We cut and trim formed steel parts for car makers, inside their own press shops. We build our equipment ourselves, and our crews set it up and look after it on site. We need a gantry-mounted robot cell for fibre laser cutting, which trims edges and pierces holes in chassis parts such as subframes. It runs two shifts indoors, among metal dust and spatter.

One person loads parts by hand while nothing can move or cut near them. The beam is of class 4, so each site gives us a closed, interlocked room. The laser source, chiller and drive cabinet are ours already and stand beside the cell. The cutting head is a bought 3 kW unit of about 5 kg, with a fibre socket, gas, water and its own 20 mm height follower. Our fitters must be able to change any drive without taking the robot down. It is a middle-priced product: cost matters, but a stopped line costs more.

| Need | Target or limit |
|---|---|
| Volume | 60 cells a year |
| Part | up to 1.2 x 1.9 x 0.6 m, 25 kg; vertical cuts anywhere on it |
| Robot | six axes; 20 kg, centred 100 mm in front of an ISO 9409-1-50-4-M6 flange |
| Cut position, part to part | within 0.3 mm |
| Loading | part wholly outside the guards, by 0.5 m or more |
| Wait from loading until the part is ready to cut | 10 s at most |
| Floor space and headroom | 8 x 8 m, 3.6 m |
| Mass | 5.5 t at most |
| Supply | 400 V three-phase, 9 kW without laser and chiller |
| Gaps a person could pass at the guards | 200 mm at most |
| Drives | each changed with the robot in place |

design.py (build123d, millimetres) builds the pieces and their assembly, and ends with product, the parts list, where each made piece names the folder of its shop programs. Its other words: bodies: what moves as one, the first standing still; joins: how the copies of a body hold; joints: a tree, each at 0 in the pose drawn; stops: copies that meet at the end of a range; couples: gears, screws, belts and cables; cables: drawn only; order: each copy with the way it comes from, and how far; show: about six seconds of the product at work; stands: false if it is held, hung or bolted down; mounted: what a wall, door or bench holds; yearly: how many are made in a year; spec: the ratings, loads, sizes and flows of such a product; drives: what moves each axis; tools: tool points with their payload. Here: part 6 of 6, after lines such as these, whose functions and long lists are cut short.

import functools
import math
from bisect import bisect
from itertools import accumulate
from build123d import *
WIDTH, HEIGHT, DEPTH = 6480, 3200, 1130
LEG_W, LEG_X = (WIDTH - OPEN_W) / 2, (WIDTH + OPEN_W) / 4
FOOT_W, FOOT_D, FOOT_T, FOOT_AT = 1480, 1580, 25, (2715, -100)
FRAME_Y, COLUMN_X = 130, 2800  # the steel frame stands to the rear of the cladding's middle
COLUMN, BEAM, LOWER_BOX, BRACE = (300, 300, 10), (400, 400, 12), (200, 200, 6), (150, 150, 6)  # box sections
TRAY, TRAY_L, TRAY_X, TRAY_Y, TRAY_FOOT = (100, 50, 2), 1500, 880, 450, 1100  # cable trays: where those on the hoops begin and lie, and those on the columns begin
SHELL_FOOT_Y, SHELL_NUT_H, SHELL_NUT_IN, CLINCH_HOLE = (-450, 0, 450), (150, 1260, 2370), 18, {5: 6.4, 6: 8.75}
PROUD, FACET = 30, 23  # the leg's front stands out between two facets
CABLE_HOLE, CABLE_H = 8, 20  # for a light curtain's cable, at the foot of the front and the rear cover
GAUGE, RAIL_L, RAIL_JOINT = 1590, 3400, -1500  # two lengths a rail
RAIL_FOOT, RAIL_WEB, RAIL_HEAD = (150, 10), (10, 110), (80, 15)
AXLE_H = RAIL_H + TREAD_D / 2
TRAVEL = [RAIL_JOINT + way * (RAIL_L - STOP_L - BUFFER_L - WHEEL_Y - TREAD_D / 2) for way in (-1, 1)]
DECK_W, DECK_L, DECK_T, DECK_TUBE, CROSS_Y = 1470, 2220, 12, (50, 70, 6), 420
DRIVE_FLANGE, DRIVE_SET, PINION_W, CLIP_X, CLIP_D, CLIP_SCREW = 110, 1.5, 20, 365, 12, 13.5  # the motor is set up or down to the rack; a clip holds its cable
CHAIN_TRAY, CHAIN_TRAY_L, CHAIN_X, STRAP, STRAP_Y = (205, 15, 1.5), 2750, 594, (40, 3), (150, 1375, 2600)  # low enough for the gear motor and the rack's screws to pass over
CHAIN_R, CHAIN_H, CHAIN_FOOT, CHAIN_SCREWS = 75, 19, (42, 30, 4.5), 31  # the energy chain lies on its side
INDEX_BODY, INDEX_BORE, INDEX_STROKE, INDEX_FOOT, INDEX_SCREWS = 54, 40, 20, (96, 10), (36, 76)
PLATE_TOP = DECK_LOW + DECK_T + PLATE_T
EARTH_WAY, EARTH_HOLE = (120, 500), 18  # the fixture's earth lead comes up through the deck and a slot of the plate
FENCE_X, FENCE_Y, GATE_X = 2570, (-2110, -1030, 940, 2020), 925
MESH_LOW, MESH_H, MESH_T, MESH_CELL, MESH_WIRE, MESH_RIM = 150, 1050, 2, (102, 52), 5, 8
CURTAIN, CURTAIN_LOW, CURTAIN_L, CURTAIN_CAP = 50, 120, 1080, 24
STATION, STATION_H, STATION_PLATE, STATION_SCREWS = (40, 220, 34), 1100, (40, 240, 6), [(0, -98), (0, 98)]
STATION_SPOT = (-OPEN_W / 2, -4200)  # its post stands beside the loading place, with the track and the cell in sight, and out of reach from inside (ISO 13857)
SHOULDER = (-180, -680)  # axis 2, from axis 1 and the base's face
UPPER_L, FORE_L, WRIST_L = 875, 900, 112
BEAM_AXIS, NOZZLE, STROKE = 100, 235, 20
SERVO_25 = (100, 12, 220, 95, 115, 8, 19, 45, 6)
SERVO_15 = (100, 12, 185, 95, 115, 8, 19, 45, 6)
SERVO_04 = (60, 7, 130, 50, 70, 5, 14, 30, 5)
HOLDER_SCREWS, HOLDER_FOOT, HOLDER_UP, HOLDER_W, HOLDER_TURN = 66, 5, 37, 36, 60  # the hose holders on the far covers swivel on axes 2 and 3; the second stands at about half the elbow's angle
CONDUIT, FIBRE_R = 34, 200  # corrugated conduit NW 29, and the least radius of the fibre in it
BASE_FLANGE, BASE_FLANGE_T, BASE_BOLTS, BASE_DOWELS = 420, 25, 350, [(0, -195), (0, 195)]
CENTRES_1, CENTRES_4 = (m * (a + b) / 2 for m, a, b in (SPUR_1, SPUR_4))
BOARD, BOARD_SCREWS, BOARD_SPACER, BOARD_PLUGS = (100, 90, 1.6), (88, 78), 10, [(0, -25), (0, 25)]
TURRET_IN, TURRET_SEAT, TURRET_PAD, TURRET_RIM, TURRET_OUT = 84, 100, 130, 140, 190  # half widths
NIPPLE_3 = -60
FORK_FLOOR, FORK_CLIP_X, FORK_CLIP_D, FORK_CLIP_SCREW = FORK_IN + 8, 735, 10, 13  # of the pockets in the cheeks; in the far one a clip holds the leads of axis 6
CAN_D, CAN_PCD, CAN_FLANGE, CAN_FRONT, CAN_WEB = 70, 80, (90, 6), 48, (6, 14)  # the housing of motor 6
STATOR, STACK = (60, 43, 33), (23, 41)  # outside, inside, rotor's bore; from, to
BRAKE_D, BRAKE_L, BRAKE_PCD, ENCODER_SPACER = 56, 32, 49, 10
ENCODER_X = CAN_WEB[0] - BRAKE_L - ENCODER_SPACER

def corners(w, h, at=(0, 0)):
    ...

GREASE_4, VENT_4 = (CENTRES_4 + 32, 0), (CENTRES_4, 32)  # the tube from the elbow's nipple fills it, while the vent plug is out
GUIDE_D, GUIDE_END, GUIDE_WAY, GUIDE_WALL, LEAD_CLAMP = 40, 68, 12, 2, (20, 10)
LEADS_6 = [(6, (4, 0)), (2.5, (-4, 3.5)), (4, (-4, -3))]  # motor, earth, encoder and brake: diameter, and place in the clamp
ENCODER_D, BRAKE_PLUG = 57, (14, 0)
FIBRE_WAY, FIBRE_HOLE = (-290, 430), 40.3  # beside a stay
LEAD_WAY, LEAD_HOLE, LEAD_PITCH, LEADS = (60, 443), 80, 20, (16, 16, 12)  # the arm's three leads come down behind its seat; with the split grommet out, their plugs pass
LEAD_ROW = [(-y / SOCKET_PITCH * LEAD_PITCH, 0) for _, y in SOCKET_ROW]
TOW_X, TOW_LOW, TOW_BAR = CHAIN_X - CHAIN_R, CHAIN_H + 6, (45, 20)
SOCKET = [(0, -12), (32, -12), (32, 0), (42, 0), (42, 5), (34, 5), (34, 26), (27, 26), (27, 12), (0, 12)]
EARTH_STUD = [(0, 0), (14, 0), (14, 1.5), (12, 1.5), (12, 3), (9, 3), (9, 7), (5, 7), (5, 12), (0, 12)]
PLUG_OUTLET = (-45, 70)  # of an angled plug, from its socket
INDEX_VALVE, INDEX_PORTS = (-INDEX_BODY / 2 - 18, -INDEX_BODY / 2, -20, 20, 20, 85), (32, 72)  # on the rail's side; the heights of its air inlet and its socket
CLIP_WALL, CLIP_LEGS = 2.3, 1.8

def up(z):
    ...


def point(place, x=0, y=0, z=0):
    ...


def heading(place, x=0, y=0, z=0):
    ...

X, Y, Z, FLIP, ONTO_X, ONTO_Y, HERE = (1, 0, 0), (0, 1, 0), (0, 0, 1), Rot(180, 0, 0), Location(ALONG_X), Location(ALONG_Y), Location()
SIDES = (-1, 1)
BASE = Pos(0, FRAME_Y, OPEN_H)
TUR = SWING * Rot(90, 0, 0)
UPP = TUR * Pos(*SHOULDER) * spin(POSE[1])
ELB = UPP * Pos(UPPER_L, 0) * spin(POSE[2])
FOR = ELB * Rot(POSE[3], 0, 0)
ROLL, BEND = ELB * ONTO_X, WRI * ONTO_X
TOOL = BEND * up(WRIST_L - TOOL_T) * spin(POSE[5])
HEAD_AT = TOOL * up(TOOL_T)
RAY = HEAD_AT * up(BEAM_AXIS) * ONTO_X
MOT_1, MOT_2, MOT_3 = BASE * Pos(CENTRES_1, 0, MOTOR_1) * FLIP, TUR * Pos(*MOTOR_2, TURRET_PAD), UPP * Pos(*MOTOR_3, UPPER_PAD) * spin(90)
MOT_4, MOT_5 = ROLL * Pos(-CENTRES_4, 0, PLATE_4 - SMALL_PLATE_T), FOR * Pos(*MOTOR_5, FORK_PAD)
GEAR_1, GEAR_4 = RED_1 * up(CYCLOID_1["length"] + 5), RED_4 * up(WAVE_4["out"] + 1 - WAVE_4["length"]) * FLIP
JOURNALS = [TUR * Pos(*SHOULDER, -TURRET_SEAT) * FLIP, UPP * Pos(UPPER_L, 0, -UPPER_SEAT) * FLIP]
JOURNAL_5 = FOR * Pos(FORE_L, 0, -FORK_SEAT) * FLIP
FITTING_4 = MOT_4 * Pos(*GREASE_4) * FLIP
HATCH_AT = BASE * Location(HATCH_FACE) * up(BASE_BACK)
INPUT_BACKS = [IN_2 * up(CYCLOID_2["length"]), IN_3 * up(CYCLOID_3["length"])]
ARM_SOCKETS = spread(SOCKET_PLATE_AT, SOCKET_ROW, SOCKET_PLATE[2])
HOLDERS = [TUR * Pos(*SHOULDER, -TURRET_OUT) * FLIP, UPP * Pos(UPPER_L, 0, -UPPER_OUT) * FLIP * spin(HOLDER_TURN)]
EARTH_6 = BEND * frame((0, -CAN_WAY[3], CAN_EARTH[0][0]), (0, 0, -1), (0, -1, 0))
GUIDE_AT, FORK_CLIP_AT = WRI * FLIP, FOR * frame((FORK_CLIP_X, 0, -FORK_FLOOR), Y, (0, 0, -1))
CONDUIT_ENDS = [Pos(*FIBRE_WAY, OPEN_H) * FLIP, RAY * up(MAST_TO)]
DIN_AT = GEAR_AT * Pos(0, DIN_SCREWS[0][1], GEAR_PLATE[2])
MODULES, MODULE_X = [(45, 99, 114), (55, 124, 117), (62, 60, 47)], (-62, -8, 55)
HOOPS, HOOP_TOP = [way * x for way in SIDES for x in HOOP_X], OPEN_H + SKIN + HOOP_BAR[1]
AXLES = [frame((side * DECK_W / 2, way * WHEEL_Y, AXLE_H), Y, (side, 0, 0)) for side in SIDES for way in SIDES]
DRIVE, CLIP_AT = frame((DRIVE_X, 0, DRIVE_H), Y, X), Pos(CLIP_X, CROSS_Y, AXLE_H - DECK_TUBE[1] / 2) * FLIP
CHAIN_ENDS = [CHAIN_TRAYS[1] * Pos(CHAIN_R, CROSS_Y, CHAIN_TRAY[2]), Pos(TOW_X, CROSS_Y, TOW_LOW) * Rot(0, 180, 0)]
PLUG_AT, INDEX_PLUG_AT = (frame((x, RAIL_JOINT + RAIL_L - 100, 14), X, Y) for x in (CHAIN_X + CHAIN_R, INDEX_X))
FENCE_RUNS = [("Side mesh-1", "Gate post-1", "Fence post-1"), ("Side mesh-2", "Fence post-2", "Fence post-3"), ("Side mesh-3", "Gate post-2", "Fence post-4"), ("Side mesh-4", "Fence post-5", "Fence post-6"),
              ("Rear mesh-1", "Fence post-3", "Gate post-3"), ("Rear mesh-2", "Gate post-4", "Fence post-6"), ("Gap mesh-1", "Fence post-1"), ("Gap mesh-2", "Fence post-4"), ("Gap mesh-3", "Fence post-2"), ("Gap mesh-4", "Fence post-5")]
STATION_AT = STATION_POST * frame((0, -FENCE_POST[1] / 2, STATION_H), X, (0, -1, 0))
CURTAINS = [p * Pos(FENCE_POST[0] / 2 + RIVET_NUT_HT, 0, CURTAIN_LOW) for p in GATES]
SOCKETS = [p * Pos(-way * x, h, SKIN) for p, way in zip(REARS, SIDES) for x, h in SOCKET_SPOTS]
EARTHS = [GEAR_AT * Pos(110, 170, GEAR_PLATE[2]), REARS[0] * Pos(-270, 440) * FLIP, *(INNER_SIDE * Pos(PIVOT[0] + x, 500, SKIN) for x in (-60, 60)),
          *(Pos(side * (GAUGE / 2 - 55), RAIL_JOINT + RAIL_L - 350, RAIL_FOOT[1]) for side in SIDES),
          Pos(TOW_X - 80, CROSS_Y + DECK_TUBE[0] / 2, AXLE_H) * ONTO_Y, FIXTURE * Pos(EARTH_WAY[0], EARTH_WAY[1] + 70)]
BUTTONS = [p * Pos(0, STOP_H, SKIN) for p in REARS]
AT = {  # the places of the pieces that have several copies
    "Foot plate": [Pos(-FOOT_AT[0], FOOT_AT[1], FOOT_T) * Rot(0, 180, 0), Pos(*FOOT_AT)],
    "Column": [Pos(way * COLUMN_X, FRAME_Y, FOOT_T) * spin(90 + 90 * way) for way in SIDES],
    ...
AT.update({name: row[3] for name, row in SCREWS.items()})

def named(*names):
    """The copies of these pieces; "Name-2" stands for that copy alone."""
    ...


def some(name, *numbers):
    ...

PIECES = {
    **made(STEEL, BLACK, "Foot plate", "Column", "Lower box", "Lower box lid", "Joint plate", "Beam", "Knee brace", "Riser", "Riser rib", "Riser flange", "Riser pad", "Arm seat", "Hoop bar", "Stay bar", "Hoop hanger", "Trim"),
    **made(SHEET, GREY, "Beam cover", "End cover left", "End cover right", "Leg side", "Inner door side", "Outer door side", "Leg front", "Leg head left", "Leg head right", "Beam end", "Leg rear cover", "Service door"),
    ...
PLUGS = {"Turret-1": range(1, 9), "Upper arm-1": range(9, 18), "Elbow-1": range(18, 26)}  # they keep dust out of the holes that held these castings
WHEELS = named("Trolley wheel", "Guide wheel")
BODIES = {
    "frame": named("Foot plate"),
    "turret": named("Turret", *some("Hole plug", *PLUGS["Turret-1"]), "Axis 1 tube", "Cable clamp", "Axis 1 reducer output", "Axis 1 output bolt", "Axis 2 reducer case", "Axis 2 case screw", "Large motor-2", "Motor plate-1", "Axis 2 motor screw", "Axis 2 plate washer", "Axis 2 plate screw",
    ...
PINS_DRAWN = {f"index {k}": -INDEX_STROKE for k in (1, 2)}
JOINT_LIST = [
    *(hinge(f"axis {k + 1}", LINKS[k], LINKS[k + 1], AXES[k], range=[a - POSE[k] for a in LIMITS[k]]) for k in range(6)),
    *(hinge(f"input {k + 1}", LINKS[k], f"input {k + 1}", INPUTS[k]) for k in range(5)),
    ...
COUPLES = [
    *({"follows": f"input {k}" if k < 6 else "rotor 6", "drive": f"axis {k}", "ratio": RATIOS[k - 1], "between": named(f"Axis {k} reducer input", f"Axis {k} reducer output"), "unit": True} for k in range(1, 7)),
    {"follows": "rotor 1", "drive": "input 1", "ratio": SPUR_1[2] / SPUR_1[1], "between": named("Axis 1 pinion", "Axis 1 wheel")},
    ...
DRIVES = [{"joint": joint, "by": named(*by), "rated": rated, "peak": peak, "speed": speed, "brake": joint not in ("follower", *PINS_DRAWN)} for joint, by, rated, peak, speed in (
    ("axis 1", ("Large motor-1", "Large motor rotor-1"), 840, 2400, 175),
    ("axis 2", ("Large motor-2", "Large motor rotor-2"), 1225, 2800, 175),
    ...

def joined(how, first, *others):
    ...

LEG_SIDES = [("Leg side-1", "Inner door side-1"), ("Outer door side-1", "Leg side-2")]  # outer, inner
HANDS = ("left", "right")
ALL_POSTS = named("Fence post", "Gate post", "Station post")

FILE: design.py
JOINS = [
    *(j for k in (1, 2) for j in (
        *joined("weld", f"Column-{k}", f"Foot plate-{k}", f"Joint plate-{k}", f"Knee brace-{k}", f"Cable tray-{k}", *some("Lower box", 2 * k - 1, 2 * k)),
        *joined("weld", f"Cable tray-{k + 2}", *some("Hoop bar", 2 * k + 3, 2 * k + 4), f"Stay bar-{2 * k}"),
        *joined("weld", f"Foot plate-{k}", *some("Lower box", 2 * k - 1, 2 * k)),
        *joined("weld", f"Leg front-{k}", *LEG_SIDES[k - 1], f"Leg head {HANDS[k - 1]}"),
        *joined("press", f"Beam end-{k}", *some("Clinch nut", *range(3 * k + 10, 3 * k + 13)), *some("Small clinch nut", *range(4 * k - 3, 4 * k + 1))),
        *(j for n in range(3 * k - 2, 3 * k + 1) for j in joined("weld", f"Tray strap-{n}", f"Rail foot-{k + 2}", f"Chain tray-{k}")),
        *joined("press", f"Axis {k + 1} input cover-1", f"Input seal-{k}", f"Input bearing outer ring-{k}"),
        *joined("press", f"Axis {k + 1} reducer input-1", f"Input bearing inner ring-{k}"),
        *joined("press", f"Grease nipple-{k}", f"Nipple cap-{k}"),
        *joined("weld", f"Leg panel {HANDS[k - 1]}-1", *some("Panel rib", 2 * k - 1, 2 * k)),
        *joined("press", f"Trim-{k}", *some("Trim stud", *range(3 * k - 2, 3 * k + 1))),
        *joined("weld", ("Inner door side-1", "Outer door side-1")[k - 1], f"Door stop-{k}", *some("Door bracket", 2 * k - 1, 2 * k)),
        *joined("weld", f"Trolley side-{k}", "Trolley end", "Trolley cross tube", *some("Axle sleeve", 2 * k - 1, 2 * k)))),
    *(j for k in range(1, 5) for j in joined("press", f"Panel rib-{k}", *some("Rib nut", 2 * k - 1, 2 * k))),
    *([f"Lower box-{k}", f"Lower box lid-{k}", "weld"] for k in range(1, 5)),
    *joined("weld", "Beam-1", "Joint plate-3", "Joint plate-4", "Knee brace", "Riser pad", *some("Hoop bar", 1, 2, 3, 4), *some("Stay bar", *range(5, 11))),
    *joined("weld", "Riser-1", "Arm seat", "Riser flange", "Riser rib"),
    *joined("weld", "Arm seat-1", "Riser rib"),
    *joined("weld", "Riser flange-1", "Riser rib"),
    *joined("press", "Arm seat-1", "Seat dowel", "Seat diamond pin"),
    *(j for k in range(1, 9) for j in joined("weld", f"Hoop hanger-{k}", *some("Hoop bar", (k + 1) // 2, (k + 1) // 2 + 4))),
    *(j for k in range(1, 9) for j in joined("weld", f"Hoop hanger-{k + 8}", *some("Stay bar", (k + 1) // 2, (k + 1) // 2 + 4))),
    *([f"Clinch nut-{k + 1}", side, "press"] for k, side in enumerate(s for s in ("Inner door side-1", "Leg side-1", "Outer door side-1", "Leg side-2") for _ in SHELL_NUT_H)),
    *([stud, sheet, "weld"] for stud, sheet in zip(named("Earth stud"), ("Gear plate-1", "Leg rear cover-1", "Inner door side-1", "Service door-1", "Rail foot-2", "Rail foot-4", "Trolley cross tube-2", "Fixture plate-1"))),
    ["Soffit grommet-1", "Middle soffit-1", "snap"], ["Deck grommet-1", "Deck-1", "press"],
    *([grommet, sheet, "snap"] for grommet, sheet in zip(named("Cable grommet"), named("Leg front", "Leg rear cover"))),
    *(j for casting, numbers in PLUGS.items() for j in joined("press", casting, *some("Hole plug", *numbers))),
    *joined("snap", "DIN rail-1", "Safety relay", "Power supply", "Terminal block"),
    *(j for k, web in enumerate(named("Rail web", "Rack web"), 1) for j in joined("weld", web, f"Rail foot-{k}", f"Rail head-{k}")),
    ["Drive bracket-1", "Trolley side-2", "weld"], ["Pinion hood-1", "Drive clamp-1", "weld"], ["Tow bar-1", "Trolley cross tube-2", "weld"], ["Station plate-1", "Station post-1", "weld"],
    *joined("press", "Chain tray-2", *some("Small clinch nut", 9, 10)),
    *joined("weld", "Rail foot-2", "Index plate"),
    *joined("weld", "Trolley side-1", "Index lug"),
    *([f"Index bush-{k}", f"Index lug-{k}", "press"] for k in (1, 2)),
    *joined("press", "Base-1", "Gear cover dowel", "Gear cover diamond pin"),
    *joined("press", "Wrist housing-1", "Access plug"),
    *joined("press", "Head plate-1", "Head dowel"),
    ["Rack pinion-1", "Trolley gear motor shaft-1", "press"],
    *(j for k in range(1, 5) for j in joined("press", WHEELS[k - 1], *some("Wheel bearing outer ring", 2 * k - 1, 2 * k))),
    # The bearings' inner rings stand still under their load, and are push fits on axles and journals; that of rotor 6 is bonded
    *(j for k in range(1, 5) for j in joined("press", f"Wheel axle-{k}", *some("Wheel bearing inner ring", 2 * k - 1, 2 * k))),
    *joined("press", "Deck-1", "Fixture dowel", "Fixture diamond pin"),
    *(j for k, post in enumerate(ALL_POSTS, 1) for j in joined("weld", post, f"Post foot-{k}", f"Post cap-{k}")),
    *(j for k in range(1, 5) for j in joined("crimp", f"Gate post-{k}", *some("Rivet nut", 2 * k - 1, 2 * k))),
    *(j for mesh_panel, *posts in FENCE_RUNS for j in joined("weld", mesh_panel, *posts)),
    *(j for k, (mesh_panel, post) in enumerate(FENCE_RUNS[6:], 1) for side in (mesh_panel, post, f"Gap stile-{k}") for j in joined("weld", side, *some("Gap rail", 2 * k - 1, 2 * k))),
    *([f"Gap mesh-{k}", f"Gap stile-{k}", "weld"] for k in range(1, 5)),
    *([a, b, "press"] for a, b in (
        ("Tube seal-1", "Gear cover-1"), ("Axis 1 tube-1", "Turret-1"), ("Cable clamp-1", "Axis 1 tube-1"), ("Axis 4 tube-1", "Axis 4 plate-1"), ("Journal bearing outer ring-1", "Upper arm-1"), ("Journal seal-1", "Upper arm-1"),
        ("Journal bearing outer ring-2", "Elbow-1"), ("Journal seal-2", "Elbow-1"), ("Journal bearing inner ring-1", "Journal-1"), ("Journal bearing inner ring-2", "Journal-2"),
        ("Wrist bearing outer ring-1", "Wrist body-1"), ("Wrist bearing inner ring-1", "Wrist journal-1"), ("Rotor bearing outer ring-1", "Axis 6 housing-1"), ("Rotor bearing inner ring-1", "Axis 6 shaft-1"),
        ("Neck seal-1", "Forearm neck-1"), ("Lead clamp-1", "Lead guide-1"), ("Neck dowel-1", "Forearm neck-1"), ("Neck dowel-2", "Forearm neck-1"), ("Tool dowel-1", "Tool flange-1"))),
    *([a, b, "glue"] for a, b in (("Axis 6 stator-1", "Axis 6 housing-1"), ("Axis 6 rotor-1", "Axis 6 shaft-1"), ("Encoder magnet-1", "Axis 6 shaft-1"))),
]


# ---------------------------------------------------------------- order of assembly
def put(names, way=Z, travel=300):
    """way: a direction, or a place whose z points the way that the piece comes from."""
    return {"put": named(*([names] if isinstance(names, str) else names)), "from": heading(way, z=1) if isinstance(way, Location) else list(way), "travel": travel}


def each(names, way=Z, travel=300):
    return [put(copy, way, travel) for copy in named(*([names] if isinstance(names, str) else names))]


def along(name, numbers=None, travel=300, turn=HERE):
    """The copies go in along their own z; those that come from one side share a step."""
    ways = {}
    for k in numbers or range(1, len(AT[name]) + 1):
        ways.setdefault(tuple(round(v, 4) + 0 for v in heading(AT[name][k - 1] * turn, z=1)), []).append(f"{name}-{k}")
    return [put(names, way, travel) for way, names in ways.items()]


def by_path(copy, *moves):
    return {"put": [copy] if isinstance(copy, str) else copy, "path": [[round(v, 2) for v in move] for move in moves]}


def toward(place, length):
    return Vector(heading(place, z=1)) * length


def aside_by_path(name, steps, *moves):
    return [{"group": name, "steps": steps}, by_path("@" + name, *moves)]


def aside(name, steps, way=Z, travel=300, **more):
    return [{"group": name, "steps": steps}, {**put((), way, travel), "put": ["@" + name], **more}]


def unit(axis):
    return [f"Axis {axis} reducer {part}" for part in ("case" if axis < 4 else "housing", "output", "input")]


def motor_steps(motor, k, place, plate, screw, wheel, grub):
    """A motor on its plate, with its pulley or pinion."""
    return [put(plate, place), put([f"{motor}-{k}", f"{motor} rotor-{k}"], place * FLIP), *along(screw), put(wheel, place), *along("Set screw", [grub], 60)]


def input_steps(k, place):
    """The cover over reducer 2 (k = 1) or 3 (k = 2), and its pulley."""
    axis = f"Axis {k + 1}"
    cover = [put(f"{axis} input cover"), put(f"Input seal-{k}", place * FLIP), put([f"Input bearing inner ring-{k}", f"Input bearing outer ring-{k}"], place), *along("Grease nipple", [k + 2]), *along("Drain plug", [k])]
    return [*along(f"{axis} output bolt"), *aside(f"input cover {k + 1}", cover, place), *along(f"{axis} case screw"), put(f"Pulley key-{k}", INPUT_BACKS[k - 1] * ONTO_X, 20),
            put(f"{axis} pulley", place), put(f"Pulley washer-{k}", place), *along("Pulley screw", [k]), *along("Set screw", [2 * k], 60)]


def far_cover_steps(k, cover):
    """A far cover with its hose holder."""
    pair = (2 * k - 1, 2 * k)
    return aside(f"far cover {k}", [put(cover), put(f"Hose holder-{k}", HOLDERS[k - 1]), *along("Holder screw", pair), *along("Holder nut", pair)], HOLDERS[k - 1])


def rail_steps(k, web):
    """The rear length of a rail slides onto the dowels in the front one."""
    steps = each([f"Rail foot-{k}", *{2: ["Earth stud-5", "Index plate"], 4: ["Earth stud-6"]}.get(k, []), web, f"Rail head-{k}"])
    if k > 2:
        tray = [put(f"Chain tray-{k - 2}"), *along("Small clinch nut", (9, 10))] if k == 4 else None
        steps += [put(some("Tray strap", *range(3 * k - 8, 3 * k - 5)), LEFT), *(aside("chain tray", tray) if tray else [put("Chain tray-1")])]
    return [*aside(f"rail {k}", steps), put(some("Rail dowel", k, k + 1), Y, 100)] if k % 2 else aside_by_path(f"rail {k}", steps, (0, 20, 0), (0, 0, 300))


def column_steps(k):
    return aside(f"{HANDS[k - 1]} column", [*each([f"Foot plate-{k}", f"Column-{k}"]), *each(some("Lower box", 2 * k - 1, 2 * k), Z, 2000), *each(some("Lower box lid", 2 * k - 1, 2 * k), Z, 1000),
                                            put(f"Joint plate-{k}"), put(f"Cable tray-{k}", Y)])


def shell_steps(k):
    hand, (outer, inner), way = HANDS[k - 1], LEG_SIDES[k - 1], SIDES[k - 1]
    door_side_is, nuts, pivots = (inner, outer)[k - 1], range(6 * k - 5, 6 * k + 1), (2 * k - 1, 2 * k)
    studs = range(3 * k - 2, 3 * k + 1)
    ribs = [step for n in pivots for step in aside(f"rib {n}", [put(f"Panel rib-{n}"), *along("Rib nut", (2 * n - 1, 2 * n), 100)], Y)]
    panel = aside(f"{hand} panel", [put(f"Leg panel {hand}"), *ribs], FRONT)
    trim = aside(f"{hand} trim", [put(f"Trim-{k}"), put(some("Trim stud", *studs), FRONT)], FRONT)
    door = aside(f"{hand} door", [put(f"Service door-{k}"), *each(["Earth stud-4"] * (k == 1), LEFT), put([f"Door lock-{k}", f"Door lock cylinder-{k}", f"Door lock knob-{k}"], X), put(f"Panel nut-{k + 2}", LEFT)], X)
    return aside(f"{hand} leg shell", [
        put(f"Leg front-{k}"), put(f"Leg head {hand}"), put(outer, (way, 0, 0)), put(inner, (-way, 0, 0)), *along("Clinch nut", nuts, 100), *each(["Earth stud-3"] * (k == 1), LEFT, 100),
        put(f"Door stop-{k}", LEFT, 100), put(some("Door bracket", *pivots), LEFT, 100), put(some("Door washer", *pivots), LEFT, 100), *door, *along("Door pivot", pivots, 100), *along("Door stop screw", [k], 100),
        put(f"Door lock tongue-{k}", LEFT, 100), *along("Tongue screw", [k], 100), *trim, *along("Trim nut", studs), *panel,
        *along("Panel screw", range(4 * k - 3, 4 * k + 1)), put(f"Cable grommet-{k}", FRONT)], FRONT, 2500)


def post_steps(post):
    n = ALL_POSTS.index(post) + 1
    return aside(f"post {n}", each([f"Post foot-{n}", post, f"Post cap-{n}"]))


def fence_steps(k, names):
    """A length of fence is welded and coated as one, and ends in a frame at the leg."""
    way = FRONT if k > 2 else Y
    gap_frame = [put(some("Gap rail", 2 * k - 1, 2 * k), way), put(f"Gap stile-{k}", way)]
    return aside(f"fence {k}", [*(step for post in ALL_POSTS if post in names for step in post_steps(post)), *each([name for name in names if "mesh" in name], Z, 1500), *gap_frame], Z, 1500)


def rear_cover_steps(k):
    inlets, nuts = (("Mains socket", "Signal socket", "Motor socket"), ("Service gland", "Head socket"))[k - 1], some("Socket nut", *range(4 * k - 3, 4 * k + 1))
    return aside(f"{HANDS[k - 1]} rear cover", [put(f"Leg rear cover-{k}"), *each(["Earth stud-2"] * (k == 1), FRONT), put(inlets, Y), put(nuts, FRONT), put(f"Stop button-{k}", Y),
                                                put(f"Panel nut-{k}", FRONT), put(f"Cable grommet-{k + 2}", Y)], Y)


def wheel_steps(k):
    p, rings = AXLES[k - 1], lambda n: [f"Wheel bearing inner ring-{n}", f"Wheel bearing outer ring-{n}"]
    return [put(f"Wheel axle-{k}", p), *each([f"Axle nut washer-{k}", f"Axle nut-{k}"], p * FLIP, 100),
            *aside(f"wheel {k}", [put(WHEELS[k - 1]), put(rings(2 * k - 1), p * FLIP), put(rings(2 * k), p)], p), put(f"Axle washer-{k}", p)]


LEFT, FRONT, DOWN = (-1, 0, 0), (0, -1, 0), (0, 0, -1)
MOTOR_6_STEPS = [
    put("Axis 6 housing"), put(["Rotor bearing inner ring", "Rotor bearing outer ring"], BEND), put(["Axis 6 stator", "Axis 6 winding"], BEND), put("Earth lug", EARTH_6), *along("Earth screw")]
FOREARM_STEPS = [
    put("Wrist housing", ROLL), *along("Neck screw", travel=600), *along("Access plug"), put("Wrist body", ROLL), put(unit(5), FOR), *along("Axis 5 case screw"), *along("Axis 5 output screw"),
    put(["Wrist bearing inner ring", "Wrist bearing outer ring"], JOURNAL_5), put("Wrist journal", JOURNAL_5), *along("Axis 5 journal screw"),
    *aside("reducer 6", [put(unit(6)), *aside("rotor 6", [put("Axis 6 shaft"), put("Axis 6 rotor", BEND * FLIP)], BEND * FLIP), *along("Axis 6 rotor screw")], BEND), *along("Axis 6 case screw"),
    *aside("motor 6", MOTOR_6_STEPS, BEND * FLIP, 150), put(["Axis 6 brake", "Axis 6 brake disc"], BEND * FLIP, 150), put("Encoder magnet", BEND * FLIP, 150), put(some("Board spacer", 5, 6, 7), BEND * FLIP, 150),
    put("Encoder board", BEND * FLIP, 150), *along("Axis 6 brake screw", travel=150), put("Wrist cap", BEND * FLIP, 100), *along("Wrist cap screw", travel=60),
    put("Lead guide", GUIDE_AT), *along("Lead guide screw"), put(["Lead clamp", "Fork clip"], GUIDE_AT), *along("Fork clip screw"),
    put("Tool flange", TOOL), *along("Tool flange screw"), put("Tool dowel", TOOL)]
ARM_STEPS = [
    put("Turret"), *along("Hole plug", PLUGS["Turret-1"], 100), *aside("tube 1", [put("Axis 1 tube"), put("Cable clamp", DOWN)]),
    put(unit(1)), *along("Axis 1 output bolt"), put("Axis 1 wheel"), *along("Axis 1 wheel screw"), put("Base", Z, 600),
    *along("Axis 1 sunk screw", travel=400), put(["Gear cover dowel", "Gear cover diamond pin"], Z, 400), *aside("gear cover", [put("Gear cover"), put("Tube seal")], Z, 400), *along("Axis 1 case screw", travel=400),
    *aside("motor 1", [put(["Large motor-1", "Large motor rotor-1"]), put("Axis 1 pinion", DOWN), *along("Set screw", [1], 60)], Z, 400), *along("Axis 1 motor screw", travel=400),
    *aside("hatch", [put("Base hatch"), put(some("Board spacer", 1, 2, 3, 4), LEFT), put("Battery board", LEFT), *along("Board screw")], X), *along("Hatch screw"),
    *aside("socket plate", [put("Socket plate"), put(["Arm motor socket", "Arm signal socket"], Y), put("Arm socket nut", FRONT)], Y), *along("Socket plate screw"),
    *aside("upper arm", [put("Upper arm"), *along("Hole plug", PLUGS["Upper arm-1"], 100),
                         put(["Journal bearing inner ring-1", "Journal bearing outer ring-1"], UPP * FLIP), put("Journal seal-1", UPP * FLIP)], DOWN, 400),
    put(unit(2), TUR), *input_steps(1, TUR), put("Journal-1", JOURNALS[0]), *along("Axis 2 journal screw"),
    *aside("motor 2", motor_steps("Large motor", 2, MOT_2, "Motor plate-1", "Axis 2 motor screw", "Axis 2 motor pulley", 3), TUR, 400), {"put": ["Axis 2 belt-1"], "in_place": "wound"},
    *along("Axis 2 plate washer"), *along("Axis 2 plate screw"),
    *aside("elbow", [put("Elbow"), *along("Hole plug", PLUGS["Elbow-1"], 100), put(["Journal bearing inner ring-2", "Journal bearing outer ring-2"], ELB * FLIP), put("Journal seal-2", ELB * FLIP),
                     *aside("reducer 4", [put(unit(4)), put("Axis 4 wheel", GEAR_4), *along("Axis 4 wheel screw")], ROLL), *along("Axis 4 case screw"),
                     *aside("motor 4", [*motor_steps("Small motor", 1, MOT_4, "Axis 4 plate", "Axis 4 motor screw", "Axis 4 pinion", 6), put("Axis 4 tube", ROLL * FLIP),
                                        put("Grease fitting", FITTING_4), *along("Axis 4 vent plug"), put("Axis 4 gear case", ROLL), *along("Gear case screw"), put("Gear case O-ring", ROLL)], ROLL * FLIP),
                     *along("Axis 4 fitted screw"), *along("Axis 4 plate screw")], UPP * ONTO_X, 400),
    put(unit(3), UPP), *input_steps(2, UPP), put("Journal-2", JOURNALS[1]), *along("Axis 3 journal screw"),
    *aside("motor 3", motor_steps("Medium motor", 1, MOT_3, "Motor plate-2", "Axis 3 motor screw", "Axis 3 motor pulley", 5), UPP, 400), {"put": ["Axis 3 belt-1"], "in_place": "wound"},
    *along("Axis 3 plate washer"), *along("Axis 3 plate screw"),
    *aside("neck", [put("Forearm neck"), put("Neck seal", ROLL * FLIP)], ROLL), *along("Axis 4 output screw", travel=400), put("Neck dowel", ROLL),
    *FOREARM_STEPS,
    put("Axis 5 pulley", FOR), *along("Axis 5 pulley screw"),
    *aside("motor 5", motor_steps("Small motor", 2, MOT_5, "Axis 5 plate", "Axis 5 motor screw", "Axis 5 motor pulley", 7), FOR), {"put": ["Axis 5 belt-1"], "in_place": "wound"},
    *along("Axis 5 plate washer"), *along("Axis 5 plate screw"),
    *along("Wrist cover"), *along("Fork cover"), *along("Wrist cover screw"), put("Elbow cap", ROLL * FLIP), *along("Elbow cap screw"),
    put("Upper arm cover", UPP), *far_cover_steps(2, "Upper arm cover far"), *along("Upper arm cover screw"),
    put("Shoulder cover near", TUR), *far_cover_steps(1, "Shoulder cover far"), *along("Shoulder cover screw"), *along("Grease nipple", (1, 2)), *along("Nipple cap"), *along("Vent plug"),
    *aside("head plate", [put("Head plate"), put("Head dowel", TOOL), put("Conduit bracket", TOOL * FLIP), *along("Conduit bracket screw")], TOOL), *along("Head plate screw")]
TROLLEY_STEPS = [
    put("Trolley side-1"), *each("Trolley cross tube", X), put("Trolley side-2", X), put("Trolley end-1", FRONT), put("Trolley end-2", Y), put(["Drive bracket", "Tow bar", "Index lug"], DOWN), *along("Axle sleeve"),
    *along("Earth stud", [7]), put("Index bush", DOWN),
    *aside("drive clamp", [put("Drive clamp"), put("Pinion hood", X)], X), put(["Trolley gear motor", "Trolley gear motor shaft"], LEFT), *along("Gear motor screw", travel=400), put("Rack pinion", X),
    put(["Cable clip", "Chain bracket-2"], DOWN), *along("Clip screw"), *along("Tow screw"),
    *(step for k in range(1, 5) for step in wheel_steps(k)), *along("Axle screw"), put("Deck"), put("Deck grommet"), *along("Deck screw"), put(["Fixture dowel", "Fixture diamond pin"])]
FIXTURE_STEPS = [put("Fixture plate"), put(["Earth stud-8", "Support post", "Rest foot", "Clamp pad"]), put(["Rest block", "Rest bridge"]), *along("Support screw"), *along("Rest screw"), put("Handle"), *along("Handle screw")]
ORDER = [
    *column_steps(1), *column_steps(2),
    *aside("beam", [put("Beam"), put([*some("Joint plate", 3, 4), "Riser pad"], DOWN), put([*some("Hoop bar", 1, 2, 3, 4), *some("Stay bar", *range(5, 11))]),
                    put("Hoop hanger", DOWN, 800), put([*some("Hoop bar", 5, 6, 7, 8), *some("Stay bar", 1, 2, 3, 4)], DOWN), put("Cable tray-3", LEFT, 1600), put("Cable tray-4", X, 1600)], Z, 700),
    *along("Joint bolt", travel=500), put("Joint nut", DOWN), *(by_path(f"Knee brace-{k}", (0, -450, 0), (way * 300, 0, 0), (0, -1500, 0)) for k, way in enumerate(SIDES, 1)),
    *aside("gear plate", [put("Gear plate"), put("Earth stud-1", X), put("DIN rail", X), *along("DIN rail screw"), *each(["Safety relay", "Power supply", "Terminal block"], X)], X), *along("Gear plate screw"),
    *aside("riser", [put("Riser flange"), put("Riser", DOWN), put("Riser rib", DOWN), put("Arm seat", DOWN), put(["Seat dowel", "Seat diamond pin"], DOWN)], DOWN), *along("Riser bolt"),
    *aside("middle soffit", [put("Middle soffit"), put("Conduit gland-1", DOWN), put("Conduit nut-1")], DOWN), put("Side soffit", DOWN), *along("Soffit screw"),
    *aside("arm", ARM_STEPS, DOWN), *(by_path(f"Base bolt-{k}", (0, 0, -60), (0, 3 * y, 0)) for k, (_, y) in enumerate(corners(BASE_BOLTS, BASE_BOLTS), 1)),
    put(["Arm motor plug", "Arm signal plug"], Y), put("Soffit grommet", DOWN),
    *(put([f"{name}-{k}" for name in ("Beam cover", "End cover left", "End cover right")], way, 800) for k, way in ((1, FRONT), (2, Y))), *along("Cover top screw"), *along("Cover rim screw"),
    *shell_steps(1), *shell_steps(2),
    *(step for k, way in enumerate(SIDES, 1) for step in aside(f"beam end {k}", [put(f"Beam end-{k}"), *along("Clinch nut", range(3 * k + 10, 3 * k + 13), 100),
                                                                             *along("Small clinch nut", range(4 * k - 3, 4 * k + 1), 100)], (way, 0, 0))), *along("End top screw"),
    *(by_path(f"{name}-{k}", toward(p, 60), (math.copysign(100, math.copysign(LEG_X, p.position.X) - p.position.X), 0, 0), (0, 1500, 0))
      for name in ("Shell foot washer", "Shell foot screw", "Beam end screw") for k, p in enumerate(AT[name], 1)),
    *rear_cover_steps(1), *rear_cover_steps(2), *along("Rear cover screw"),
    *(step for k, web in enumerate(named("Rail web", "Rack web"), 1) for step in rail_steps(k, web)), put("Chain bracket-1"), *along("Chain end screw"),
    by_path("Rack-1", (-50, 0, 0), (0, 0, 300)), *along("Rack screw"),
    put(["Index cylinder-1", "Index pin"]), put(["Index cylinder-2", "Index diamond pin"]), *along("Index screw"),
    *aside("trolley", TROLLEY_STEPS, Y, 3100, aside={pin: [0, 0, -INDEX_STROKE] for pin in named("Index pin", "Index diamond pin")}),
    *aside("fixture", FIXTURE_STEPS, Z, 100), *along("Fixture washer"), *along("Fixture screw"),
    put("End stop"), *along("Stop screw"), *along("Buffer"),
    *(step for k, runs in enumerate(((0, 6), (2, 7), (1, 4, 8), (3, 5, 9)), 1) for step in fence_steps(k, [name for run in runs for name in FENCE_RUNS[run]])), *along("Rivet nut"),
    *(put([f"Light curtain-{k}", f"Light curtain window-{k}", *some("Light curtain cap", 2 * k - 1, 2 * k)], CURTAINS[k - 1] * ONTO_X) for k in range(1, 5)), *along("Curtain screw"),
    *aside("station post", [*post_steps("Station post-1"), put("Station plate", FRONT)]), put("Control station", FRONT), *along("Station screw"),
    by_path("Workpiece-1", (0, 0, 175), (0, -3000, 0)), *(by_path(f"Clamp knob-{k}", (0, 0, 32), (0, way * 500, 0)) for k, way in enumerate(SIDES, 1)), put(["Track plug", "Index plug"]),
    by_path(named("Head follower", "Cutting head", "Head lens", "Head window", "Nozzle ceramic", "Nozzle"), toward(TOOL, 10), toward(RAY, 35), toward(TOOL, 300)), *along("Head screw", travel=200),
    put("Conduit gland-2", RAY), put("Conduit nut-2", RAY * FLIP, 40),
]

# ---------------------------------------------------------------- cables
def on(body_name, place, *spots):
    return [(body_name, (place * Pos(*spot)).position) for spot in spots]


def cable(d, finish, shared, own=(), beside=(0, 0), radius=42, free=False):
    """It follows the corners of a shared way, so far beside the way's middle, and then its own; each corner is rounded. A free one takes up the moves from body to body in its bends."""
    nodes = [*shared, *own]
    legs = [b - a for (_, a), (_, b) in zip(nodes, nodes[1:])]
    off = Plane((0, 0, 0), z_dir=legs[0]).from_local_coords((*beside, 0))
    through = [(nodes[0][0], nodes[0][1] + off, legs[0])]
    for k, (a, b) in enumerate(zip(legs, legs[1:]), 1):
        (name, corner), angle, share = nodes[k], a.get_angle(b), k < len(shared)
        cut = min(max(radius * math.tan(math.radians(angle / 2)), 5), 0.48 * a.length * (1 + (k == 1)), 0.48 * b.length * (1 + (k == len(legs) - 1)))
        through.append((nodes[k - free][0], corner - a.normalized() * cut + off * share, a))
        off = off.rotate(Axis((0, 0, 0), a.cross(b)), angle) if angle > 0.01 else off
        through.append((name, corner + b.normalized() * cut + off * (k + free < len(shared)), b))
    through.append((nodes[-1][0], nodes[-1][1] + off * (not own), legs[-1]))
    return {"d": d, "finish": finish, "through": [[name, [round(v, 1) for v in at], [round(v, 3) for v in way.normalized()]] for name, at, way in through]}


def plug(body_name, motor, size, side, lead=45):
    """The last corner before a motor's plug, and the plug."""
    return on(body_name, motor, *((side * 0.16 * size[0], 0, -size[2] - z) for z in (lead, 0)))


def module(k, side, across=0):
    """The same for the upper (1) or lower (-1) terminals of a unit on the rail."""
    half, deep = MODULES[k][1] / 2, MODULES[k][2] - 28
    return on("frame", DIN_AT, *((MODULE_X[k] + across, side * (half + y), deep) for y in (70, 0)))


def tray_way(way, across):
    """Up the tray on a leg's column and along the one on the hoops, so far beside their middle."""
    x, y, lift = way * (COLUMN_X + across), FRAME_Y + COLUMN[1] / 2, 20
    return on("frame", HERE, (x, y + 100, 1400), (x, y + lift, 1800), (x, y + lift, 2150), (x, TRAY_Y + across, HOOP_TOP + lift), (way * (TRAY_X - 180), TRAY_Y + across, HOOP_TOP + lift))


def leg_way(socket, across, start=SOCKET[0][1]):
    """From a socket or a gland, past the lower box, to the trays."""
    x, _, z = point(socket)
    return on("frame", socket, (0, 0, start)) + on("frame", HERE, (x, 340, z), (x, 340, 950)) + tray_way(math.copysign(1, x), across)


def soffit_way(k, across):
    """From the tray, behind the head's services, down through the soffit's grommet to one of the arm's plugs."""
    (_, y, z), x, high = point(ARM_SOCKETS[k], z=PLUG_OUTLET[1]), LEAD_WAY[0] + LEAD_ROW[k][0], HOOP_TOP + 55 + LEAD_ROW[k][0]
    return (on("frame", HERE, (FIBRE_WAY[0], FIBRE_WAY[1] + 55 + across, high), (x, LEAD_WAY[1], high), (x, LEAD_WAY[1], z), (x, y, z))
            + on("frame", ARM_SOCKETS[k], (PLUG_OUTLET[0], 0, PLUG_OUTLET[1])))


def beam_way(across):
    """From the right leg to the left."""
    return tray_way(1, across) + tray_way(-1, across)[::-1] + on("frame", HERE, (-2600, 380, 1150))


POWER_WAYS = [on("frame", ARM_SOCKETS[k // 3], (0, 0, SOCKET[0][1]), (0, 0, -51), (-115 if k == 0 else -185, 0, -44)) for k in range(6)]
WAY_1 = [*on("frame", BASE, (0, 0, -200)), *on("turret", TUR, (0, -425, 0), (-68, -470, 0), (-68, -490, -60))]
WAY_2 = [*on("turret", TUR, (-66, -500, -148), (*SHOULDER, -158)), *on("upper arm", UPP, (0, 0, 0), (380, 0, 0), (520, 0, -105))]
WAY_3 = [*on("upper arm", UPP, (680, 0, -135), (UPPER_L, 0, -152)), *on("elbow", ELB, (0, 0, 0))]
WAY_4 = on("forearm", FOR, (520, 0, 0), (590, 0, -92))
WAYS = [[], WAY_1, WAY_1 + WAY_2, WAY_1 + WAY_2 + WAY_3[:2], *[WAY_1 + WAY_2 + WAY_3 + WAY_4] * 2]
TO_MOTOR_4 = on("elbow", ELB, (0, 0, -20), (-115, 10, 0))


def wrist_way(k):
    """A lead of axis 6, through the fork's clip and the guide's clamp to its terminal."""
    (x, y), (across, lift) = LEADS_6[k][1], ((0, 2), (-3.1, -1.9), (0.3, -2.95))[k]
    high, floor = FORK_FLOOR + FORK_CLIP_D / 2 + CLIP_WALL + lift, GUIDE_END - LEAD_CLAMP[1]
    inside = ([(x, y, floor - 10), (STACK[0] - 4, 0, 31)], [(x, y, floor - 5), (-16, 1, 47), (-16, 1, 30.5), (-6, 0, 30.5)], [(x, y, floor - 3), (-10, y, 31.5), (ENCODER_X + 1, 0, 31)])[k]
    return on("forearm", FOR, *((FORK_CLIP_X + at, across, -high) for at in (-60, 30))) + on("wrist", GUIDE_AT, (x, y, high), *inside)


def motor_ends(side):
    last = wrist_way(1 - side)
    return [(on("frame", BASE, (90, 72, 8)) if side > 0 else []) + plug("frame", MOT_1, SERVO_25, side), on("turret", TUR, (-66, -495, -145)) + plug("turret", MOT_2, SERVO_25, side), plug("upper arm", MOT_3, SERVO_15, side),
            TO_MOTOR_4 + plug("elbow", MOT_4, SERVO_04, -side), plug("forearm", MOT_5, SERVO_04, side, 42), last]


BOARD_AT = HATCH_AT * FLIP * up(BOARD_SPACER)
BOARD_WAY = on("frame", BOARD_AT, (*BOARD_PLUGS[1], BOARD[2]), (*BOARD_PLUGS[1], 60)) + on("frame", BASE, (150, 80, -160), (10, 100, -160), (0, 70, -90))
# The conduit is locked at the soffit, at both holders and at the head's bracket, so no slack passes from one span to the next. It hangs in a loop round axis 1, and arches from the elbow to the head,
# too short to sag to the nozzle. Its bends are wide enough for the fibre, which slides in it with the follower's stroke
HOSE_WAY = [*on("frame", CONDUIT_ENDS[0], (0, 0, 6), (0, 0, 260)), *on("turret", TUR, (-440, -370, -880), (-540, -790, -760), (-540, SHOULDER[1], -TURRET_OUT - HOLDER_UP)), *on("turret", HOLDERS[0], (80, 0, HOLDER_UP)),
            *on("upper arm", HOLDERS[1], (-220, 0, HOLDER_UP), (190, 0, HOLDER_UP)), *on("elbow", ELB, (410, 60, -310)), *on("forearm", FOR, (410, -590, -20)), *on("flange", CONDUIT_ENDS[1], (0, 0, 230), (0, 0, 6))]
HEAD_WAY = on("frame", HERE, (330, FIBRE_WAY[1], 2780), (*FIBRE_WAY, 2780)) + HOSE_WAY[1:-1] + on("flange", CONDUIT_ENDS[1], (0, 0, -35))
TRACK_X, CHAIN_UP, CLIP_H = CHAIN_X + CHAIN_R, STRAP[1] + CHAIN_TRAY[2] + CHAIN_H / 2, AXLE_H - DECK_TUBE[1] / 2 - CLIP_D / 2 - CLIP_WALL
CHAIN_WAY, TOW_Y = on("frame", HERE, (TRACK_X, RAIL_JOINT - CHAIN_R - 30, CHAIN_UP), (TOW_X, RAIL_JOINT - CHAIN_R - 30, CHAIN_UP)), 650
TRACK_WAY = on("frame", HERE, point(PLUG_AT), (TRACK_X, 1600, 6), (TRACK_X, 1400, 6), (TRACK_X, 1270, CHAIN_UP)) + CHAIN_WAY + on("trolley", HERE, (TOW_X, TOW_Y, TOW_LOW - CHAIN_H / 2))


def index_way(cylinder, high, across):
    """From the plug along the left rail's foot, so far beside the first lead, to a port of that cylinder's valve."""
    x, z, port = across + 20 - GAUGE / 2, RAIL_FOOT[1] + 3, sum(INDEX_VALVE[:2]) / 2
    return (on("frame", INDEX_PLUG_AT, (0, 0, 0), (0, 0, -250)) + on("frame", HERE, (x, 1350, z), (x, cylinder.position.Y + 300, z))
            + on("frame", cylinder, (port, 100, high), (port, INDEX_VALVE[3], high)))


def curtain_way(k):
    """Tied under the mesh as far as the post beside the leg, then over the foot plate and through the grommet."""
    way, (x, y, _), tied, rear = SIDES[k % 2], point(CURTAINS[k], CURTAIN / 2), MESH_LOW - 3, SIDES[k // 2]
    post, wall, high = FENCE_Y[1 + k // 2], DEPTH / 2 + PROUD * (rear < 0), FOOT_T + CABLE_H
    back = [(GATE_X + 60, y - 48, tied), (GATE_X + 140, y, tied), (FENCE_X - 90, y, tied)] if rear > 0 else []
    side = [(FENCE_X, y - rear * 110, tied), (FENCE_X, post + rear * 130, tied), (FENCE_X - 46, post + rear * 60, tied), (FENCE_X - 46, post - rear * 50, tied),
            (FENCE_X - 46, post - rear * 100, FOOT_T + 3), (LEG_X, rear * (wall + 110), FOOT_T + 3), (LEG_X, rear * (wall + 50), high), (LEG_X, rear * 515, high), (2480, rear * 510, 300)]
    return on("frame", HERE, (x, y, CURTAIN_LOW), (x, y, CURTAIN_LOW - 35), (x, y - rear * 55, CURTAIN_LOW - 35), *((way * a, b, c) for a, b, c in back + side))


def earth(k, lead=45):
    return on({3: "door 1", 6: "trolley", 7: "trolley"}.get(k, "frame"), EARTHS[k], (0, 0, lead), (0, 0, EARTH_STUD[-1][1]))


# Rails: 400 V three-phase, 16 A, from the drives in the separate cabinet; 230 V, 2 A, by the mains socket to the fused supply in the left leg, which gives 24 V, 10 A; 3.6 V from the cell on the battery board.
# Motors 1 to 3: 400 V drives of 25, 25 and 15 A peak, from motor socket 1; motors 4 to 6: 230 V drives of 9 A peak, from motor socket 2; each by its own cable, with earth and screen.
# Brakes (24 V, 0.9 A each at most): each drive switches its brake's plus, which it takes from the safety relay's first group; their own six return cores are earthed in the cabinet, so a chafed core blows its fuse on the battery board and the brake closes.
# Encoders (5 V, 0.6 A in all, with the 3.6 V back-up): from a 1 A converter on the battery board, which takes 24 V, 0.15 A, on a pair of cores that no brake current shares.
# Brakes and encoders: from the signal socket to the battery board, then one cable of 0.25 mm2 cores to each motor; that of axis 6 ends on the encoder board, which counts turns on the back-up too.
# The three leads in the portal end in plugs on the outside of the arm's base. Motor 6 has an earth screw of its own; its leads part at a plug beside motor 5, which isn't drawn
# Trolley motor, brake and encoder: a 230 V drive of 15 A peak, by the hybrid cable from the track plug and through the energy chain.
# Earth, 4 mm2, from the cabinet's bar that the height controller measures against: by the two plugs to a stud on each rail, whose bare dowels carry it over the joint; and through the energy chain
# to the studs on the trolley and the fixture plate. The seats of the supports are left bare, so the work lies on earthed metal.
# Index cylinders (air at 6 bar; valve and end switches 24 V, 0.2 A): by the index plug. The trolley's drive lets go while the pins enter; it runs only with both drawn, and the laser fires only with both home.
# Follower and gap sensor: the height controller, 24 V, 3 A, by the head socket and its cable. The gas valve, the chiller and the laser source stand beside the cabinet.
# Stop buttons, control station and light curtains (24 V, 0.2 A each): the safety relay's inputs. Its two groups of contacts go to the cabinet through the mains socket's other poles.
# The first cuts the arm's torque, its brakes' supply and the laser at any stop button or curtain, until the station's reset is pressed. The second cuts the trolley's drive at any stop button, and
# unless one of the station's run buttons is held; the curtains don't act on it, so the work passes them while the arm stands safe. From the left front post on, the station shares the cable of the curtain there.
# The beam is of class 4 and the fence doesn't stop it: the cell stands in an interlocked room.
CABLES = [
    *(cable(LEADS[k], finish, leg_way(SOCKETS[inlet], across) + soffit_way(k, across), radius=58) for k, (finish, inlet, across) in enumerate((("orange rubber", 2, 0), ("orange rubber", 3, 17), ("black rubber", 1, -28)))),
    *(cable(d, "orange rubber", start + way, end, beside) for d, start, way, end, beside in zip((9, 9, 8, 6, 6, 6), POWER_WAYS, WAYS, motor_ends(1), ((0, -7), (0, 9), (-9, 3), (8, 4), (5, -3), (-1, 1)))),
    cable(2.5, "#9acd32 rubber", POWER_WAYS[5] + WAYS[5], wrist_way(1), (3, 9)),
    cable(12, "black rubber", on("frame", ARM_SOCKETS[2], (0, 0, SOCKET[0][1]), (0, 0, -30)) + on("frame", BOARD_AT, (*BOARD_PLUGS[0], 60), (*BOARD_PLUGS[0], BOARD[2]))),
    *(cable(4, "green rubber", BOARD_WAY + way, end, beside) for way, end, beside in zip(WAYS, motor_ends(-1), ((8, 8), (-10, -6), (-6, -9), (10, -7), (0, -8), (-5, -4)))),
    cable(2, "red rubber", on("wrist", BEND, (*BRAKE_PLUG, ENCODER_X), (*BRAKE_PLUG, CAN_WEB[0] - BRAKE_L))),
    cable(6, "clear plastic", on("elbow", ELB, (NIPPLE_3, 100, 0), (NIPPLE_3, GREASE_4[0] - CENTRES_4, 0)) + on("elbow", FITTING_4, (0, 0, 2)), radius=40),  # grease tube
    cable(11, "black rubber", TRACK_WAY, on("trolley", HERE, (CLIP_X, TOW_Y, CLIP_H), (CLIP_X, 250, CLIP_H)) + on("trolley", DRIVE, (0, 0, -350), (0, 0, -275)), (0, -2.6), CHAIN_R),
    cable(4.5, "#9acd32 rubber", TRACK_WAY, earth(6, TOW_Y - CROSS_Y - DECK_TUBE[0] / 2), (0, 6), CHAIN_R),
    cable(4.5, "#9acd32 rubber", earth(6)[::-1] + on("trolley", HERE, (*EARTH_WAY, AXLE_H), (*EARTH_WAY, PLATE_TOP + 45)) + earth(7), radius=25),
    *(cable(4.5, "#9acd32 rubber", on("frame", p, (0, 0, 0), (0, 0, -60)) + earth(k), radius=15) for k, p in ((4, INDEX_PLUG_AT), (5, PLUG_AT))),
    *(cable(d, finish, index_way(p, high, 7 * (2 * k + n)), radius=40) for k, p in enumerate(AT["Index cylinder"]) for n, (d, finish, high) in enumerate(zip((6, 5), ("blue plastic", "black rubber"), INDEX_PORTS))),
    cable(CHAIN_H, "black plastic", on("frame", CHAIN_ENDS[0], (0, -CHAIN_FOOT[1] / 2, CHAIN_H / 2)) + CHAIN_WAY + on("trolley", CHAIN_ENDS[1], (0, -CHAIN_FOOT[1] / 2, CHAIN_H / 2)), radius=CHAIN_R),  # the energy chain, drawn round
    cable(9, "grey rubber", on("frame", SOCKETS[0], (0, 0, SOCKET[0][1]), (0, 0, -50)) + on("frame", HERE, (-2500, 510, 300)) + module(2, -1)),
    cable(6, "grey rubber", module(2, 1, -20)[::-1] + module(1, 1, 12), radius=20),
    cable(4, "red rubber", module(1, 1, -12)[::-1] + module(0, 1, 14), radius=14),
    cable(5, "black rubber", module(0, -1, 16)[::-1] + module(2, -1, -20), radius=20),
    *(cable(4, "#9acd32 rubber", module(2, side, across)[::-1] + earth(k), radius=14) for k, (side, across) in enumerate(((1, 22), (-1, 22), (-1, 12)))),
    cable(4, "#9acd32 rubber", earth(2, 70)[::-1] + earth(3, 70), radius=30),
    cable(5, "yellow rubber", on("frame", BUTTONS[0], (0, 0, -48), (0, 0, -120)) + on("frame", HERE, (-2450, 400, 1100)) + module(0, 1, 6)),
    cable(5, "yellow rubber", on("frame", BUTTONS[1], (0, 0, -48), (0, 0, -120)) + beam_way(24) + module(0, 1, -2)),
    *(cable(5, "yellow rubber", curtain_way(k) + (on("frame", HERE, (2480, 420, 1100)) + beam_way(30 + 3 * (k - 1)) + module(0, 1, -8 * (k // 2 + 1)) if k % 2 else module(0, -1, -8 * k // 2)), radius=25) for k in range(4)),
    cable(5, "yellow rubber", on("frame", STATION_AT, (0, -STATION[1] / 2, 16), (0, -STATION[1] / 2 - 40, 16), (0, -STATION[1] / 2 - 90, 3), (0, 60 - STATION_H, 3), (-110, 20 - STATION_H, 3))
          + on("frame", HERE, (-FENCE_X, STATION_SPOT[1] + 200, 3), (-FENCE_X, FENCE_Y[0] - 200, 3)) + curtain_way(0)[1::-1], radius=20),  # down its post, and along the floor in the fence's line
    cable(CONDUIT, "#d9d9d7 plastic", HOSE_WAY, radius=FIBRE_R, free=True),  # the conduit, and what runs in it to the head
    *(cable(d, "white rubber", leg_way(SOCKETS[4 + inlet], 0, SOCKET[0][1] * (inlet == 3)) + HEAD_WAY, on("head" if k < 4 else "flange", HEAD_AT, *end), beside, FIBRE_R, True) for k, (d, inlet, beside, end) in enumerate((
        (7, 0, (0, 0), ((198, 0, BEAM_AXIS),)),  # the fibre
        (8, 1, (6, 0), ((218, 42, BEAM_AXIS), (130, 100, BEAM_AXIS), (-60, 100, BEAM_AXIS), (-60, 50, BEAM_AXIS))),  # cutting gas
        (6, 2, (0, 6), ((212, 36, BEAM_AXIS), (130, 80, BEAM_AXIS), (65, 80, BEAM_AXIS), (65, 50, BEAM_AXIS))),  # cooling water, in and out
        (6, 2, (0, -6), ((212, -36, BEAM_AXIS), (130, -80, BEAM_AXIS), (65, -80, BEAM_AXIS), (65, -50, BEAM_AXIS))),
        (6, 3, (-6, 0), ((238, 0, 34), (200, 0, 34)))))),
]


def pose(seconds, *angles, **more):
    return {"move": {**{f"axis {k}": a for k, a in enumerate(angles, 1)}, **more}, "seconds": seconds}


SHOW = [
    pose(0.7, -5, 8, -9, 15, -4, 0, follower=10),
    pose(1.0, -90, 4, 33, 13, -52, 34, follower=0),
    pose(0.9, -58, 2, 12, 21, -30, 16),
    pose(0.9, 9, 4, 16, 42, -35, 23),
    pose(0.9, 59, 5, 36, 61, -43, 47),
    pose(0.8, 20, 12, -14, 10, -10, -20, follower=10, **PINS_DRAWN),
    {"move": {"trolley": -3000}, "seconds": 1.5},
]

product = {
    "name": "Portal-hung six-axis fibre laser cutting cell",
    "yearly": 60,
    "pieces": PIECES,
    "bodies": BODIES,
    "joins": JOINS,
    "joints": JOINT_LIST,
    "stops": [{"joint": "trolley", "at": TRAVEL[0], "between": ["Trolley wheel-1", "Buffer-1"]}, {"joint": "trolley", "at": TRAVEL[1], "between": ["Trolley wheel-2", "Buffer-2"]},
              *({"joint": f"door {k}", "at": 0, "between": [f"Service door-{k}", f"Door stop screw-{k}"]} for k in (1, 2))],
    "couples": COUPLES,
    "drives": DRIVES,
    "tools": [{"on": "Tool flange-1", "at": point(HEAD_AT), "payload_kg": 20}],
    "cables": CABLES,
    "order": ORDER,
    "show": SHOW,
    "stands": False,
    "mounted": named("Foot plate", "Rail foot", "Post foot"),
    "spec": {"grams": 4800000, "volts": 400, "watts": 9000, "mates": [["Tool flange-1", "PCD 50"]]},
}
